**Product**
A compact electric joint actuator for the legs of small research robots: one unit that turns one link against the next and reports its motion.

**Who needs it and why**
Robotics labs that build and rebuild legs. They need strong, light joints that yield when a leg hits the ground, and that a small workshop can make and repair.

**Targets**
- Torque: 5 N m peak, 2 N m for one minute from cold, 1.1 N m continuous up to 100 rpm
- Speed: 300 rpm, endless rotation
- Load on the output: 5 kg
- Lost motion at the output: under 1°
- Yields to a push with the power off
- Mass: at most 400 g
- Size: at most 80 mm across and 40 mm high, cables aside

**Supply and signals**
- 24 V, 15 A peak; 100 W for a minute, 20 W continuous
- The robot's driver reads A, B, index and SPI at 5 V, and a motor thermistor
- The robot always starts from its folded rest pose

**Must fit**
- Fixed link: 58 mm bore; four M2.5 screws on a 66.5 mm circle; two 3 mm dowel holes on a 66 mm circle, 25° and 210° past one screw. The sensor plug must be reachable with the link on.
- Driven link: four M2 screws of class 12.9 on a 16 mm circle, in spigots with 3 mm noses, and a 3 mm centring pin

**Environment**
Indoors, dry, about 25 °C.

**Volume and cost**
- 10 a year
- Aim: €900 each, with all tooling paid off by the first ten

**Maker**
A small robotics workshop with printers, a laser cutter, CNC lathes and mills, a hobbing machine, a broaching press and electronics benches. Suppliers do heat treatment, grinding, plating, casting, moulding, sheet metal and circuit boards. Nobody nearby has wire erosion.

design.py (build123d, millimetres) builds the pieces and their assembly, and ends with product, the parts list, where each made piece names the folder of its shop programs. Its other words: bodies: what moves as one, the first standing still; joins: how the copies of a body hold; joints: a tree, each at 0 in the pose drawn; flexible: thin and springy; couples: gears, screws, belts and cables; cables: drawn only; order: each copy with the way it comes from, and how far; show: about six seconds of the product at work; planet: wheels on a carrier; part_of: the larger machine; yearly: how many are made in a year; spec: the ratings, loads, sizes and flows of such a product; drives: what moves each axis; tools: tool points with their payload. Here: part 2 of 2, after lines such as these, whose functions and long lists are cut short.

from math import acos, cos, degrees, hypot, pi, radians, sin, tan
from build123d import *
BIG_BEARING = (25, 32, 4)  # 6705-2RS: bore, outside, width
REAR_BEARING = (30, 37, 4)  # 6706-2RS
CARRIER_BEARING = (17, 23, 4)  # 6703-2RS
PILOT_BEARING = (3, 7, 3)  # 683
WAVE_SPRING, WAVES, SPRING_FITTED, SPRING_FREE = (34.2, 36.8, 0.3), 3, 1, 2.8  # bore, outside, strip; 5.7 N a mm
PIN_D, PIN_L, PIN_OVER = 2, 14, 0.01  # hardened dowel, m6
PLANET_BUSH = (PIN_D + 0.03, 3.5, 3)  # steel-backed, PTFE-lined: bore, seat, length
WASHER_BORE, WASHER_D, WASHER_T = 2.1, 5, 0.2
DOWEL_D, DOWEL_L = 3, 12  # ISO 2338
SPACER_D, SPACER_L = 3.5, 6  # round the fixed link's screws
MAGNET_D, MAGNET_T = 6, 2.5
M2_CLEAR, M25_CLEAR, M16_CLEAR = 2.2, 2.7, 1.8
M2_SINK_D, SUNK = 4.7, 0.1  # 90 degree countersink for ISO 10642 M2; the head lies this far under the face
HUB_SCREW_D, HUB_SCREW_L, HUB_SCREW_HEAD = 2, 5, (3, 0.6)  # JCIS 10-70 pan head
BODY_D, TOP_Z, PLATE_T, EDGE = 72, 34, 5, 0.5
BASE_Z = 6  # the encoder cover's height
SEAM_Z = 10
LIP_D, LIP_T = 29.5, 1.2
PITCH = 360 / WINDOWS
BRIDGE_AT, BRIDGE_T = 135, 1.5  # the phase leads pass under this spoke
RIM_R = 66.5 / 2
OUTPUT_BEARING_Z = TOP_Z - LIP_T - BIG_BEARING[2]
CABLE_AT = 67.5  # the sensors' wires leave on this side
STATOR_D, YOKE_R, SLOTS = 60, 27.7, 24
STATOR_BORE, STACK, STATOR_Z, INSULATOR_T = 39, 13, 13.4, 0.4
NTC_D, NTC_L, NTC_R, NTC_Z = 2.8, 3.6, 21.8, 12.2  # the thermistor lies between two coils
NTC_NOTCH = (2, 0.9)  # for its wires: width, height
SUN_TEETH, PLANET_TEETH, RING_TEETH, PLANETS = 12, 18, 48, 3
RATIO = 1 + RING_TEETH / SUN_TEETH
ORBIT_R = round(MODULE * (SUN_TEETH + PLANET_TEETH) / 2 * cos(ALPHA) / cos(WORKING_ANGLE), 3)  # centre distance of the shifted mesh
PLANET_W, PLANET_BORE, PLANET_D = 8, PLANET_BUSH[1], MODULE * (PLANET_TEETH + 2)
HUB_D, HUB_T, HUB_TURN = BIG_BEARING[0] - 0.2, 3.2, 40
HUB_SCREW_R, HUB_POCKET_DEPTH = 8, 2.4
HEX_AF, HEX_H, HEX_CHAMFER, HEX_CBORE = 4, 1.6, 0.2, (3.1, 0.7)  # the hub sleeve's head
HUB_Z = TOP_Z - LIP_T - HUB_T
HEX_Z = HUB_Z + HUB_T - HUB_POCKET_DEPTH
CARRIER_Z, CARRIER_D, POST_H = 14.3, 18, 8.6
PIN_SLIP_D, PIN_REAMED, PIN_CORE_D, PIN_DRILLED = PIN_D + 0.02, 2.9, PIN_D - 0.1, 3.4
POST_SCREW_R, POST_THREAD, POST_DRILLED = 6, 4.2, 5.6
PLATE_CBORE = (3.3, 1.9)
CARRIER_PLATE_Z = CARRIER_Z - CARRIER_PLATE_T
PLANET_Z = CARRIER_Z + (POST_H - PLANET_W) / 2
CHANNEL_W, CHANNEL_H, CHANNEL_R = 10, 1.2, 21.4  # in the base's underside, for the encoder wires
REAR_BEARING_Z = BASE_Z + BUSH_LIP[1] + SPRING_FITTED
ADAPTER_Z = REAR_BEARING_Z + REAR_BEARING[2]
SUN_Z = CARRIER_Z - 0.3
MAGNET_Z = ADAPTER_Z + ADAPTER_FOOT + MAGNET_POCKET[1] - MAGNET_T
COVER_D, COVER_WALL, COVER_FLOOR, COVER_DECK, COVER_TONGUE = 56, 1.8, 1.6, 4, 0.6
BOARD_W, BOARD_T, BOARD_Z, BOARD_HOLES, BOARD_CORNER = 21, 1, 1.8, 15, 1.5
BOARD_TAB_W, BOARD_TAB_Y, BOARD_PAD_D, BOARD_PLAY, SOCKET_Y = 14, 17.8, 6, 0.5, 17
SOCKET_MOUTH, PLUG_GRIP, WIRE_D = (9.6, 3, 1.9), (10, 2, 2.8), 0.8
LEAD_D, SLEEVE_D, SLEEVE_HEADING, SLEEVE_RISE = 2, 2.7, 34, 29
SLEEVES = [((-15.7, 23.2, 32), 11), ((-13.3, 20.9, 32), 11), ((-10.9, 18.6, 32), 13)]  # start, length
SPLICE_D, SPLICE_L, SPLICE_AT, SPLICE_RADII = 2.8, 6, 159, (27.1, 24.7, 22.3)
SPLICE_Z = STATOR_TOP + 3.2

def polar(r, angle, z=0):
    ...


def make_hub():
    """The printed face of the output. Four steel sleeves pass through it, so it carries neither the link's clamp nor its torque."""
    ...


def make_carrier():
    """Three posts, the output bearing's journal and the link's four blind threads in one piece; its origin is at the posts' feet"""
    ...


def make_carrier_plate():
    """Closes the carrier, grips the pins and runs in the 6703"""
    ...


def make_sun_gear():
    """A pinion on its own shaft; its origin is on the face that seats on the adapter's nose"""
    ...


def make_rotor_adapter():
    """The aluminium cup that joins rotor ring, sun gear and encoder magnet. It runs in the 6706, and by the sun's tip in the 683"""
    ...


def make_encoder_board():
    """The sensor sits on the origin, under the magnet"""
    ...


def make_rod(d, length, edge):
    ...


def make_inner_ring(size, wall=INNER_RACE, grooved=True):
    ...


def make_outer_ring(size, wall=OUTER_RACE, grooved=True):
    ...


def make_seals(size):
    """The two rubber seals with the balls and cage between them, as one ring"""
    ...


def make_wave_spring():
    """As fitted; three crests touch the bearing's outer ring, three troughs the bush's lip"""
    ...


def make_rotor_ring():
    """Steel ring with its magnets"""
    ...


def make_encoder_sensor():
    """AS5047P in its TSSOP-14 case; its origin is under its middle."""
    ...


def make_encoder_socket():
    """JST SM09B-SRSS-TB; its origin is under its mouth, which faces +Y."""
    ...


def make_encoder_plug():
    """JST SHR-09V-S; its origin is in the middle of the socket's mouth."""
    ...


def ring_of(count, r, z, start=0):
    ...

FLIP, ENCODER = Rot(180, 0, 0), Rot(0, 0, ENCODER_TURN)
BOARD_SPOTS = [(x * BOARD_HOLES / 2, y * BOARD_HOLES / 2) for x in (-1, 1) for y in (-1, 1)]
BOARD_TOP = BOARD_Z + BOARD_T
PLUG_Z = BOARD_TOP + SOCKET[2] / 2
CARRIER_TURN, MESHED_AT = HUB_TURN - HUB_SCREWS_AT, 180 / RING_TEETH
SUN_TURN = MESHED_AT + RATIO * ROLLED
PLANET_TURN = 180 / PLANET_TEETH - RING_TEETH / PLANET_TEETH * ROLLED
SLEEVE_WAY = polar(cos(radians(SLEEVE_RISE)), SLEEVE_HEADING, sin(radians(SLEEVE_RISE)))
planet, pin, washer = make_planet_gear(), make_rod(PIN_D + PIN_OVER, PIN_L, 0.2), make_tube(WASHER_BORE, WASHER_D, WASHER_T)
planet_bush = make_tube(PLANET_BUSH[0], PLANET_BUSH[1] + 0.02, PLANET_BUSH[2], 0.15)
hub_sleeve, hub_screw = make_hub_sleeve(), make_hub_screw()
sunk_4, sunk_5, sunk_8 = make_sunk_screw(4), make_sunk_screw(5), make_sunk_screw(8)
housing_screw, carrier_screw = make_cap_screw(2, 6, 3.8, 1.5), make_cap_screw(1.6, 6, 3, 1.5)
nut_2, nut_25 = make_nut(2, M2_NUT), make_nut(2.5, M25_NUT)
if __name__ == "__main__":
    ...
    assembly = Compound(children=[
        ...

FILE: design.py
        Pos(0, 0, OUTPUT_BEARING_Z) * make_outer_ring(BIG_BEARING),  # Output bearing outer ring-1
        Pos(0, 0, OUTPUT_BEARING_Z) * make_seals(BIG_BEARING),  # Output bearing seals-1
        Pos(0, 0, OUTPUT_BEARING_Z) * make_inner_ring(BIG_BEARING),  # Output bearing inner ring-1
        Rot(0, 0, HUB_TURN) * Pos(0, 0, HUB_Z) * make_hub(),  # Hub-1
        *[at * Rot(0, 0, 30) * hub_sleeve for at in ring_of(4, HUB_SCREW_R, HEX_Z, HUB_TURN)],  # Hub sleeve
        *[at * hub_screw for at in ring_of(4, HUB_SCREW_R, HEX_Z + HEX_H - HEX_CBORE[1], HUB_TURN)],  # Hub screw
        Rot(0, 0, CARRIER_TURN) * Pos(0, 0, CARRIER_Z) * make_carrier(),  # Carrier-1
        Rot(0, 0, CARRIER_TURN) * Pos(0, 0, CARRIER_PLATE_Z) * make_carrier_plate(),  # Carrier plate-1
        *[at * FLIP * carrier_screw for at in ring_of(PLANETS, POST_SCREW_R, CARRIER_PLATE_Z + PLATE_CBORE[1], CARRIER_TURN + 180 / PLANETS)],  # Carrier screw
        *[at * pin for at in ring_of(PLANETS, ORBIT_R, CARRIER_Z - PIN_REAMED, CARRIER_TURN)],  # Planet pin
        *[at * washer for z in (CARRIER_Z + POST_H - WASHER_T, CARRIER_Z) for at in ring_of(PLANETS, ORBIT_R, z, CARRIER_TURN)],  # Thrust washer
        *[at * Rot(0, 0, PLANET_TURN) * planet for at in ring_of(PLANETS, ORBIT_R, PLANET_Z, CARRIER_TURN)],  # Planet gear
        *[at * Pos(0, 0, z) * planet_bush for at in ring_of(PLANETS, ORBIT_R, PLANET_Z, CARRIER_TURN) for z in (0, PLANET_W - PLANET_BUSH[2])],  # Planet bush
        Pos(0, 0, CARRIER_Z + POST_H) * make_outer_ring(PILOT_BEARING, 1.2, grooved=False),  # Pilot bearing outer ring-1
        Pos(0, 0, CARRIER_Z + POST_H) * make_inner_ring(PILOT_BEARING, 0.65, grooved=False),  # Pilot bearing inner ring-1
        Pos(0, 0, CARRIER_PLATE_Z) * make_inner_ring(CARRIER_BEARING),  # Carrier bearing inner ring-1
        Pos(0, 0, CARRIER_PLATE_Z) * make_seals(CARRIER_BEARING),  # Carrier bearing seals-1
        Pos(0, 0, CARRIER_PLATE_Z) * make_outer_ring(CARRIER_BEARING),  # Carrier bearing outer ring-1
        Pos(0, 0, ADAPTER_Z) * make_rotor_adapter(),  # Rotor adapter-1
        Pos(0, 0, STATOR_Z) * make_rotor_ring(),  # Rotor ring-1
        Rot(0, 0, SUN_TURN) * Pos(0, 0, SUN_Z) * make_sun_gear(),  # Sun gear-1
        Pos(0, 0, MAGNET_Z) * make_rod(MAGNET_D, MAGNET_T, 0.2),  # Encoder magnet-1
        Pos(0, 0, REAR_BEARING_Z) * make_inner_ring(REAR_BEARING),  # Rear bearing inner ring-1
        Pos(0, 0, REAR_BEARING_Z) * make_seals(REAR_BEARING),  # Rear bearing seals-1
        Pos(0, 0, REAR_BEARING_Z) * make_outer_ring(REAR_BEARING),  # Rear bearing outer ring-1
        Pos(0, 0, REAR_BEARING_Z - SPRING_FITTED) * make_wave_spring(),  # Wave spring-1
        ENCODER * Pos(0, 0, BOARD_Z) * make_encoder_board(),  # Encoder board-1
        ENCODER * Pos(0, 0, BOARD_TOP) * make_encoder_sensor(),  # Encoder sensor-1
        *[ENCODER * Pos(x, y, SUNK) * FLIP * sunk_5 for x, y in BOARD_SPOTS],  # Board screw
        *[ENCODER * Pos(x, y, BOARD_TOP) * nut_2 for x, y in BOARD_SPOTS],  # Board nut
        ENCODER * Pos(0, SOCKET_Y, BOARD_TOP) * make_encoder_socket(),  # Encoder socket-1
        ENCODER * Pos(0, SOCKET_Y, PLUG_Z) * make_encoder_plug(),  # Encoder plug-1
    ])


def copies(name, count, first=1):
    return [f"{name}-{k}" for k in range(first, first + count)]


def put(names, way=None, travel=40):
    return {"put": names, "from": list(way), "travel": travel} if way else {"put": names}


def bearing(name, seals=True):
    return [f"{name} bearing {part}-1" for part in ("inner ring", "outer ring", "seals")[:2 + seals]]


def bearing_pieces(name, bought, grams):
    return {f"{name} bearing inner ring": {"bought": bought, "material": "bearing steel 100Cr6", "finish": "chrome", "grams": 0.4 * grams},
            f"{name} bearing outer ring": {"bought": bought, "material": "bearing steel 100Cr6", "finish": "steel", "grams": 0.4 * grams},
            f"{name} bearing seals": {"bought": bought, "finish": "black rubber", "grams": 0.2 * grams}}


# The free runs of the three phase leads, from their sleeves toward the driver
LEAD_RUNS = [
    [(-3, 34, 40), (-1, 49, 42), (4, 57, 41), (17, 72, 37), (29, 82, 33), (52, 87, 21), (68, 89, 13), (86, 94, 5), (108, 102, 1.5), (126, 105, 1.2)],
    [(-0.5, 32, 41), (2, 41, 45), (4, 51, 46), (9, 61, 44), (16, 74, 40), (28, 96, 31), (42, 124, 23)],
    [(2.5, 31, 40), (5, 42, 42), (9, 52, 42), (15, 58, 41), (26, 63, 38), (39, 70, 35), (53, 81, 31), (69, 93, 26), (98, 103, 14), (123, 101, 5)],
]


def phase_lead(k):
    """From its splice on the winding, under the bridge and out through its sleeve."""
    (start, length), r, out_of_splice = SLEEVES[k], SPLICE_RADII[k], polar(1, SPLICE_AT - 90)
    run = [Vector(start) + SLEEVE_WAY * length, *map(Vector, LEAD_RUNS[k])]
    points = [(polar(r, SPLICE_AT, SPLICE_Z) + out_of_splice * SPLICE_L / 2, out_of_splice),
              (polar(r, BRIDGE_AT + 4, SPLICE_Z), polar(1, BRIDGE_AT - 86)),
              *[(Vector(start) + SLEEVE_WAY * length * share, SLEEVE_WAY) for share in (0, 0.5, 1)],
              *[(p, ((q - p).normalized() + (p - o).normalized()).normalized()) for o, p, q in zip(run, run[1:], run[2:])],
              (run[-1], (run[-1] - run[-2]).normalized())]
    return {"d": LEAD_D, "finish": "black rubber", "through": [["frame", list(p), list(d)] for p, d in points]}


def sensor_wire(d, colour, across, points):
    """A core that runs outward on the cables' side, through (radius, height, slope)."""
    return {"d": d, "finish": f"{colour} plastic", "through": [
        ["frame", list(polar(r, CABLE_AT, z) + polar(across, CABLE_AT - 90)), list(polar(1, CABLE_AT, slope))] for r, z, slope in points]}


# From the plug up into the base's channel, over the cover's tongue, and out over the fixed link's face toward the driver
CHANNEL_Z = BASE_Z + CHANNEL_H - WIRE_D / 2
ENCODER_RUN = [(SOCKET_Y + PLUG_GRIP[1], PLUG_Z, 0), (COVER_D / 2 - COVER_WALL - 1, CHANNEL_Z, 0), (BODY_D / 2 + 2, CHANNEL_Z, 0), (BODY_D / 2 + 22, 0.5, 0)]
ENCODER_COLOURS = ("red", "black", "white", "yellow", "blue", "green", "orange", "grey", "brown")  # 5 V, ground, index, A, B, MOSI, MISO, clock, select
# From the bead through the notches at the seam
NOTCH_Z = SEAM_Z + NTC_NOTCH[1] / 2
NTC_RUN = [(NTC_R + NTC_L, NTC_Z - 0.6, 0), (STATOR_D / 2 - 1, NOTCH_Z, 0), (BODY_D / 2 + 2, NOTCH_Z, 0), (BODY_D / 2 + 22, 1.3, 0)]


UP, DOWN, CENTRE = (0, 0, 1), (0, 0, -1), [0, 0, TOP_Z - LIP_T]
MOTOR = "frameless inrunner BLDC motor 60 x 13, 24 slots 28 poles, 24 V, 0.5 N m at 6 A, 1.25 N m at 15 A, 1500 rpm"
STATOR = ["Stator core-1", *copies("Stator insulator", 2), *copies("Stator coil", SLOTS), *copies("Slot liner", SLOTS), "Lead splices-1", "Coil link-1"]
SLEEVE_NAMES = ["Lead sleeve-1", "Lead sleeve-2", "Long lead sleeve-1"]
PRINTED = {"material": "ASA", "finish": "#303134 plastic"}
SHELL = {**PRINTED, "material": "polycarbonate"}  # round the winding, where ASA would soften too early

product = {
    "name": "Printed planetary joint actuator",
    "yearly": 10,
    "part_of": "legged robot",
    "pieces": {
        "Housing": {"folder": "housing", **SHELL},
        "Base": {"folder": "base", **SHELL},
        "Encoder cover": {"folder": "encoder_cover", **PRINTED},
        "Hub": {"folder": "hub", **PRINTED},
        "Hub sleeve": {"folder": "hub_sleeve", "material": "alloy steel 42CrMo4", "finish": "nickel"},  # as sold, 30 HRC, to bear the link's clamp
        "Carrier": {"folder": "carrier", "material": "steel C45", "finish": "blackened steel"},
        "Carrier plate": {"folder": "carrier_plate", "material": "steel C45", "finish": "blackened steel"},
        "Planet gear": {"folder": "planet_gear", "material": "case-hardening steel 16MnCr5", "finish": "steel"},
        "Sun gear": {"folder": "sun_gear", "material": "case-hardening steel 16MnCr5", "finish": "steel"},
        "Ring gear": {"folder": "ring_gear", "material": "alloy steel 42CrMo4", "finish": "blackened steel"},
        "Rotor adapter": {"folder": "rotor_adapter", "material": "aluminium 6061-T6", "finish": "aluminium"},
        "Bearing bush": {"folder": "bearing_bush", "material": "aluminium 6061-T6", "finish": "aluminium"},
        "Encoder board": {"folder": "encoder_board", "material": "FR4", "finish": "green plastic"},
        "Stator core": {"bought": MOTOR, "material": "electrical steel M270-35A", "finish": "blackened steel", "grams": 80},
        "Stator insulator": {"bought": MOTOR, "finish": "#5aa83c plastic", "grams": 0.5},
        "Stator coil": {"bought": MOTOR, "material": "copper", "finish": "copper", "grams": 1.5},
        "Slot liner": {"bought": MOTOR, "finish": "#d8c84a plastic", "grams": 0.02},
        "Lead splices": {"bought": MOTOR, "finish": "black rubber", "grams": 0.3},
        "Coil link": {"bought": MOTOR, "finish": "black rubber", "grams": 0.02},
        "Rotor ring": {"bought": MOTOR, "finish": "blackened steel", "grams": 41},
        "Thermistor": {"bought": "NTC thermistor bead 10k B3950, 125 C", "finish": "black plastic", "grams": 0.05},
        "Lead sleeve": {"bought": "heat-shrink sleeve 3 x 11", "finish": "black rubber", "grams": 0.05},
        "Long lead sleeve": {"bought": "heat-shrink sleeve 3 x 13", "finish": "black rubber", "grams": 0.05},
        **bearing_pieces("Output", "ball bearing 6705-2RS 25x32x4", 7),
        **bearing_pieces("Rear", "ball bearing 6706-2RS 30x37x4", 8),
        **bearing_pieces("Carrier", "ball bearing 6703-2RS 17x23x4", 4),
        "Pilot bearing inner ring": {"bought": "BEARING 683"},
        "Pilot bearing outer ring": {"bought": "BEARING 683"},
        "Wave spring": {"bought": f"wave spring 34.2 x 36.8 x 0.3, {WAVES} waves, {SPRING_FREE} free, 10 N at {SPRING_FITTED}", "material": "stainless spring steel 301",
                        "finish": "steel", "grams": 0.3, "flexible": True},
        "Planet pin": {"bought": f"ISO8734 hardened dowel pin {PIN_D}x{PIN_L}", "material": "bearing steel 100Cr6", "finish": "steel", "grams": 0.4},
        "Planet bush": {"bought": "PTFE-lined wrapped plain bush 2x3.5x3", "finish": "bronze", "grams": 0.15},
        "Thrust washer": {"bought": "hardened shim washer 2x5x0.2", "material": "spring steel", "finish": "steel", "grams": 0.03},
        "Base dowel": {"bought": f"ISO2338 {DOWEL_D}x{DOWEL_L}"},
        "Mounting spacer": {"bought": f"spacer tube {SPACER_D}x{M25_CLEAR}x{SPACER_L}", "material": "stainless steel 304", "finish": "stainless steel", "grams": 0.2},
        "Encoder magnet": {"bought": "MAGNET 6x2.5"},  # magnetised across its diameter
        "Encoder sensor": {"bought": "magnetic rotary position sensor AS5047P, TSSOP-14, 5 V", "finish": "black plastic", "grams": 0.06},
        "Encoder socket": {"bought": "JST SH socket SM09B-SRSS-TB, 9 poles, 1 A", "finish": "white plastic", "grams": 0.1},
        "Encoder plug": {"bought": "JST SH plug SHR-09V-S, 9 poles, 1 A", "finish": "white plastic", "grams": 0.1},
        # Every screw goes in with thread locker; those near a print, with one that doesn't craze plastics.
        "Housing screw": {"bought": "ISO4762 M2x6", "finish": "blackened steel"},
        "Carrier screw": {"bought": "ISO4762 M1.6x6"},
        "Hub screw": {"bought": "JCIS 10-70 pan head screw M2x5, cross recess", "material": "stainless steel 304", "finish": "stainless steel", "grams": 0.15,
                      "threads": [{"male": True, "d": HUB_SCREW_D, "pitch": 0.4, "from": [0, 0, 0], "to": [0, 0, -HUB_SCREW_L]}]},
        "Ring gear screw": {"bought": "ISO10642 M2x4"},
        "Board screw": {"bought": "ISO10642 M2x5"},
        "Cover screw": {"bought": "ISO10642 M2x8"},
        "Board nut": {"bought": "ISO4032 M2"},
        "Mounting nut": {"bought": "ISO4032 M2.5"},
        "Base insert": {"bought": "INSERT M2x3"},
        "Cover insert": {"bought": "INSERT M2x3"},
        "Ring gear insert": {"bought": "INSERT M2x2.5"},
    },
    "bodies": {
        "frame": ["Housing-1"],
        "output": ["Hub-1", "Carrier-1", "Carrier plate-1", *copies("Hub screw", 4), *copies("Hub sleeve", 4),
                   *copies("Carrier screw", PLANETS), *copies("Planet pin", PLANETS), *copies("Thrust washer", 2 * PLANETS),
                   "Output bearing inner ring-1", "Pilot bearing outer ring-1", "Carrier bearing inner ring-1"],
        "rotor": ["Rotor adapter-1", "Rotor ring-1", "Sun gear-1", "Encoder magnet-1", "Rear bearing inner ring-1", "Pilot bearing inner ring-1"],
        **{f"planet {k}": [f"Planet gear-{k}", *copies("Planet bush", 2, 2 * k - 1)] for k in range(1, PLANETS + 1)},
    },
    "joins": [
        # Knurled inserts and mounting nuts are melted in with an iron
        *[[name, "Housing-1", "press"] for name in copies("Ring gear insert", 4) + copies("Mounting nut", 4)],
        *[[name, "Base-1", "press"] for name in copies("Base insert", 4) + copies("Cover insert", 4) + copies("Base dowel", 2)],
        *[[name, "Carrier plate-1", "press"] for name in copies("Planet pin", PLANETS)],  # H7/m6, with retaining compound against turning
        *[[name, f"Planet gear-{k}", "press"] for k in range(1, PLANETS + 1) for name in copies("Planet bush", 2, 2 * k - 1)],
        ["Output bearing outer ring-1", "Ring gear-1", "press"],
        ["Output bearing inner ring-1", "Carrier-1", "press"],  # with retaining compound, against thrust on the link
        ["Carrier bearing inner ring-1", "Carrier plate-1", "press"],
        ["Rear bearing inner ring-1", "Rotor adapter-1", "press"],
        ["Pilot bearing outer ring-1", "Carrier-1", "press"],
        ["Sun gear-1", "Rotor adapter-1", "press"],  # with retaining compound; the knurl carries the torque
        ["Rotor ring-1", "Rotor adapter-1", "press"],
        *[[name, "Base-1", "glue"] for name in ["Bearing bush-1", *copies("Mounting spacer", 4)]],  # epoxy
        ["Stator core-1", "Housing-1", "glue"],  # neutral-cure silicone along the keys, against rattle; it can be cut through the vents
        ["Thermistor-1", "Stator coil-5", "glue"],  # heat-conducting epoxy
        ["Encoder magnet-1", "Rotor adapter-1", "glue"],
        ["Encoder sensor-1", "Encoder board-1", "solder"],
        ["Encoder socket-1", "Encoder board-1", "solder"],
        ["Encoder plug-1", "Encoder socket-1", "press"],  # its friction lock
    ],
    "joints": [
        {"name": "output", "type": "hinge", "on": "frame", "moves": "output", "at": [0, 0, OUTPUT_BEARING_Z + 2], "axis": UP},
        {"name": "rotor", "type": "hinge", "on": "frame", "moves": "rotor", "at": [0, 0, REAR_BEARING_Z + 2], "axis": UP},
        *[{"name": f"planet {k + 1}", "type": "hinge", "on": "output", "moves": f"planet {k + 1}",
           "at": list(polar(ORBIT_R, CARRIER_TURN + 360 * k / PLANETS, PLANET_Z + PLANET_W / 2)), "axis": UP} for k in range(PLANETS)],
    ],
    "couples": [
        {"follows": "rotor", "drive": "output", "ratio": RATIO, "between": ["Sun gear-1", "Planet gear-1"], "planet": True},
        *[{"follows": f"planet {k}", "drive": "output", "ratio": -RING_TEETH / PLANET_TEETH,
           "between": [f"Planet gear-{k}", "Ring gear-1"], "planet": True} for k in range(1, PLANETS + 1)],
    ],
    # Peak: 1.25 N m x 5 x 0.85 = 5.3 N m, for 3 s; 1500 rpm / 5 = 300 rpm.
    # The motor's own 0.5 N m gives 2 N m for a minute and a half. The driver reads the thermistor, and cuts the current back from 90 C to nothing at 105 C;
    # until shell and motor have passed their heat test, from 75 C to nothing at 90 C.
    "drives": [{"joint": "output", "by": ["Stator core-1", "Rotor ring-1"], "rated": 1.1, "peak": 5, "speed": 1800, "brake": False}],
    # The payload is the load on the output's bearings. On a lever of 100 mm the joint holds 1.1 kg without end, and 5 kg for a moment.
    "tools": [{"on": "Hub-1", "at": CENTRE, "payload_kg": 5}],
    # Motor rail: 24 V, 3.2 A without end and 15 A peak, from the robot's field-oriented driver, whose supply has the fuse and the stop switch;
    #   it reaches the winding through the three 18 AWG phase leads, whose tinned ends go into the driver's terminals.
    # Sensor rail: 5 V, 20 mA, from the same driver, by nine 28 AWG wires: supply, ground, A, B, index and SPI. SPI gives the rotor's angle at
    #   switch-on, so the joint has torque at once; which of the five 72 degree sectors it is in, the robot takes from its folded rest pose.
    # Thermistor: two wires to the driver's motor temperature input.
    # The splices, bonded to the winding, and the bend under the bridge relieve the leads. There is no brake and no fan.
    "cables": [
        *[phase_lead(k) for k in range(3)],
        *[sensor_wire(WIRE_D, colour, 4 - k, ENCODER_RUN) for k, colour in enumerate(ENCODER_COLOURS)],
        *[sensor_wire(0.6, "white", across, NTC_RUN) for across in (-0.35, 0.35)],
    ],
    "order": [
        put(["Housing-1"]),
        put(copies("Ring gear insert", 4), DOWN),
        *[put([name], polar(1, PITCH + 90 * k), 8) for k, name in enumerate(copies("Mounting nut", 4))],
        *[{"group": f"planet {k}", "steps": [
            put([f"Planet gear-{k}"]), put([f"Planet bush-{2 * k - 1}"], DOWN, 6), put([f"Planet bush-{2 * k}"], UP, 6)]} for k in range(1, PLANETS + 1)],
        {"group": "planets", "steps": [
            put(["Carrier plate-1"]), put(copies("Planet pin", PLANETS), UP, 10), put(copies("Thrust washer", PLANETS, PLANETS + 1), UP, 16),
            *[put([f"@planet {k}"], UP, 16) for k in range(1, PLANETS + 1)], put(copies("Thrust washer", PLANETS), UP, 10)]},
        {"group": "carrier", "steps": [
            put(["Carrier-1"]), put(bearing("Pilot", False), DOWN, 16), put(bearing("Output"), UP, 10), put(["@planets"], DOWN, 16),
            put(copies("Carrier screw", PLANETS), DOWN, 12)]},
        {"group": "gearbox", "steps": [put(["Ring gear-1"]), put(["@carrier"], UP, 25), put(bearing("Carrier"), DOWN, 10)]},  # greased
        put(["@gearbox"], DOWN),
        put(copies("Ring gear screw", 4), DOWN),
        {"group": "stator", "steps": [put(STATOR), put(["Thermistor-1"], DOWN, 10)]},
        put(["@stator"], DOWN),  # its leads go ahead, under the bridge and out through their window
        {"group": "rotor", "steps": [
            put(["Rotor adapter-1"]), put(["Sun gear-1"], UP, 20), put(["Rotor ring-1"], UP, 20),
            put(bearing("Rear"), DOWN, 10), put(["Encoder magnet-1"], DOWN, 10)]},
        # The rotor slips in by hand, on a strip of film in the air gap; the wave spring then holds the sun's collar against the 683, its only stop.
        put(["@rotor"], DOWN),
        {"group": "base", "steps": [
            put(["Base-1"]), put(copies("Base insert", 4), UP, 10), put(copies("Cover insert", 4), DOWN, 10),
            put(copies("Mounting spacer", 4), UP, 10), put(copies("Base dowel", 2), UP, 10),
            put(["Bearing bush-1"], UP, 10), put(["Wave spring-1"], UP, 10)]},
        put(["@base"], DOWN, 15),
        *[{"put": [name], "path": [[0, 0, 7], list(polar(10, 90 * k))]} for k, name in enumerate(copies("Housing screw", 4))],
        {"group": "encoder", "steps": [
            put(["Encoder board-1"]), put(["Encoder sensor-1"], UP, 10), put(["Encoder socket-1"], UP, 10), put(["Encoder plug-1"], polar(1, CABLE_AT), 10),
            put(["Encoder cover-1"], DOWN, 12), put(copies("Board screw", 4), DOWN, 10), put(copies("Board nut", 4), UP, 10)]},
        put(["@encoder"], DOWN, 12),  # with the wires laid in the base's channel
        put(copies("Cover screw", 4), DOWN, 15),
        put(["Hub-1"], UP, 10),
        put(copies("Hub sleeve", 4), UP, 10),
        put(copies("Hub screw", 4), UP, 12),
        *[put([name], SLEEVE_WAY, 25) for name in SLEEVE_NAMES],
    ],
    "show": [{"move": {"output": 90}, "seconds": 1}, {"move": {"output": -90}, "seconds": 1.5}, {"move": {"output": 720}, "seconds": 3.5, "steady": True}],
    "spec": {
        "grams": 336,
        "volts": 24,
        "watts": 100,  # for a minute, at 2 N m and 300 rpm; 20 W without end
        "size": [BODY_D, BODY_D, None],
        "loads": [{"joint": "output", "newton_metres": 5}, {"on": "Hub-1", "newtons": 50, "way": [1, 0, 0], "at": CENTRE}],
        # The fixed link clears the cover, takes the torque by the two dowels, and is drawn against the steel spacers by four M2.5.
        "mates": [["Carrier-1", f"PCD {2 * HUB_SCREW_R}"], ["Carrier-1", f"M{HUB_SCREW_D}"], ["Base-1", f"PCD {2 * RIM_R}"]],
    },
}
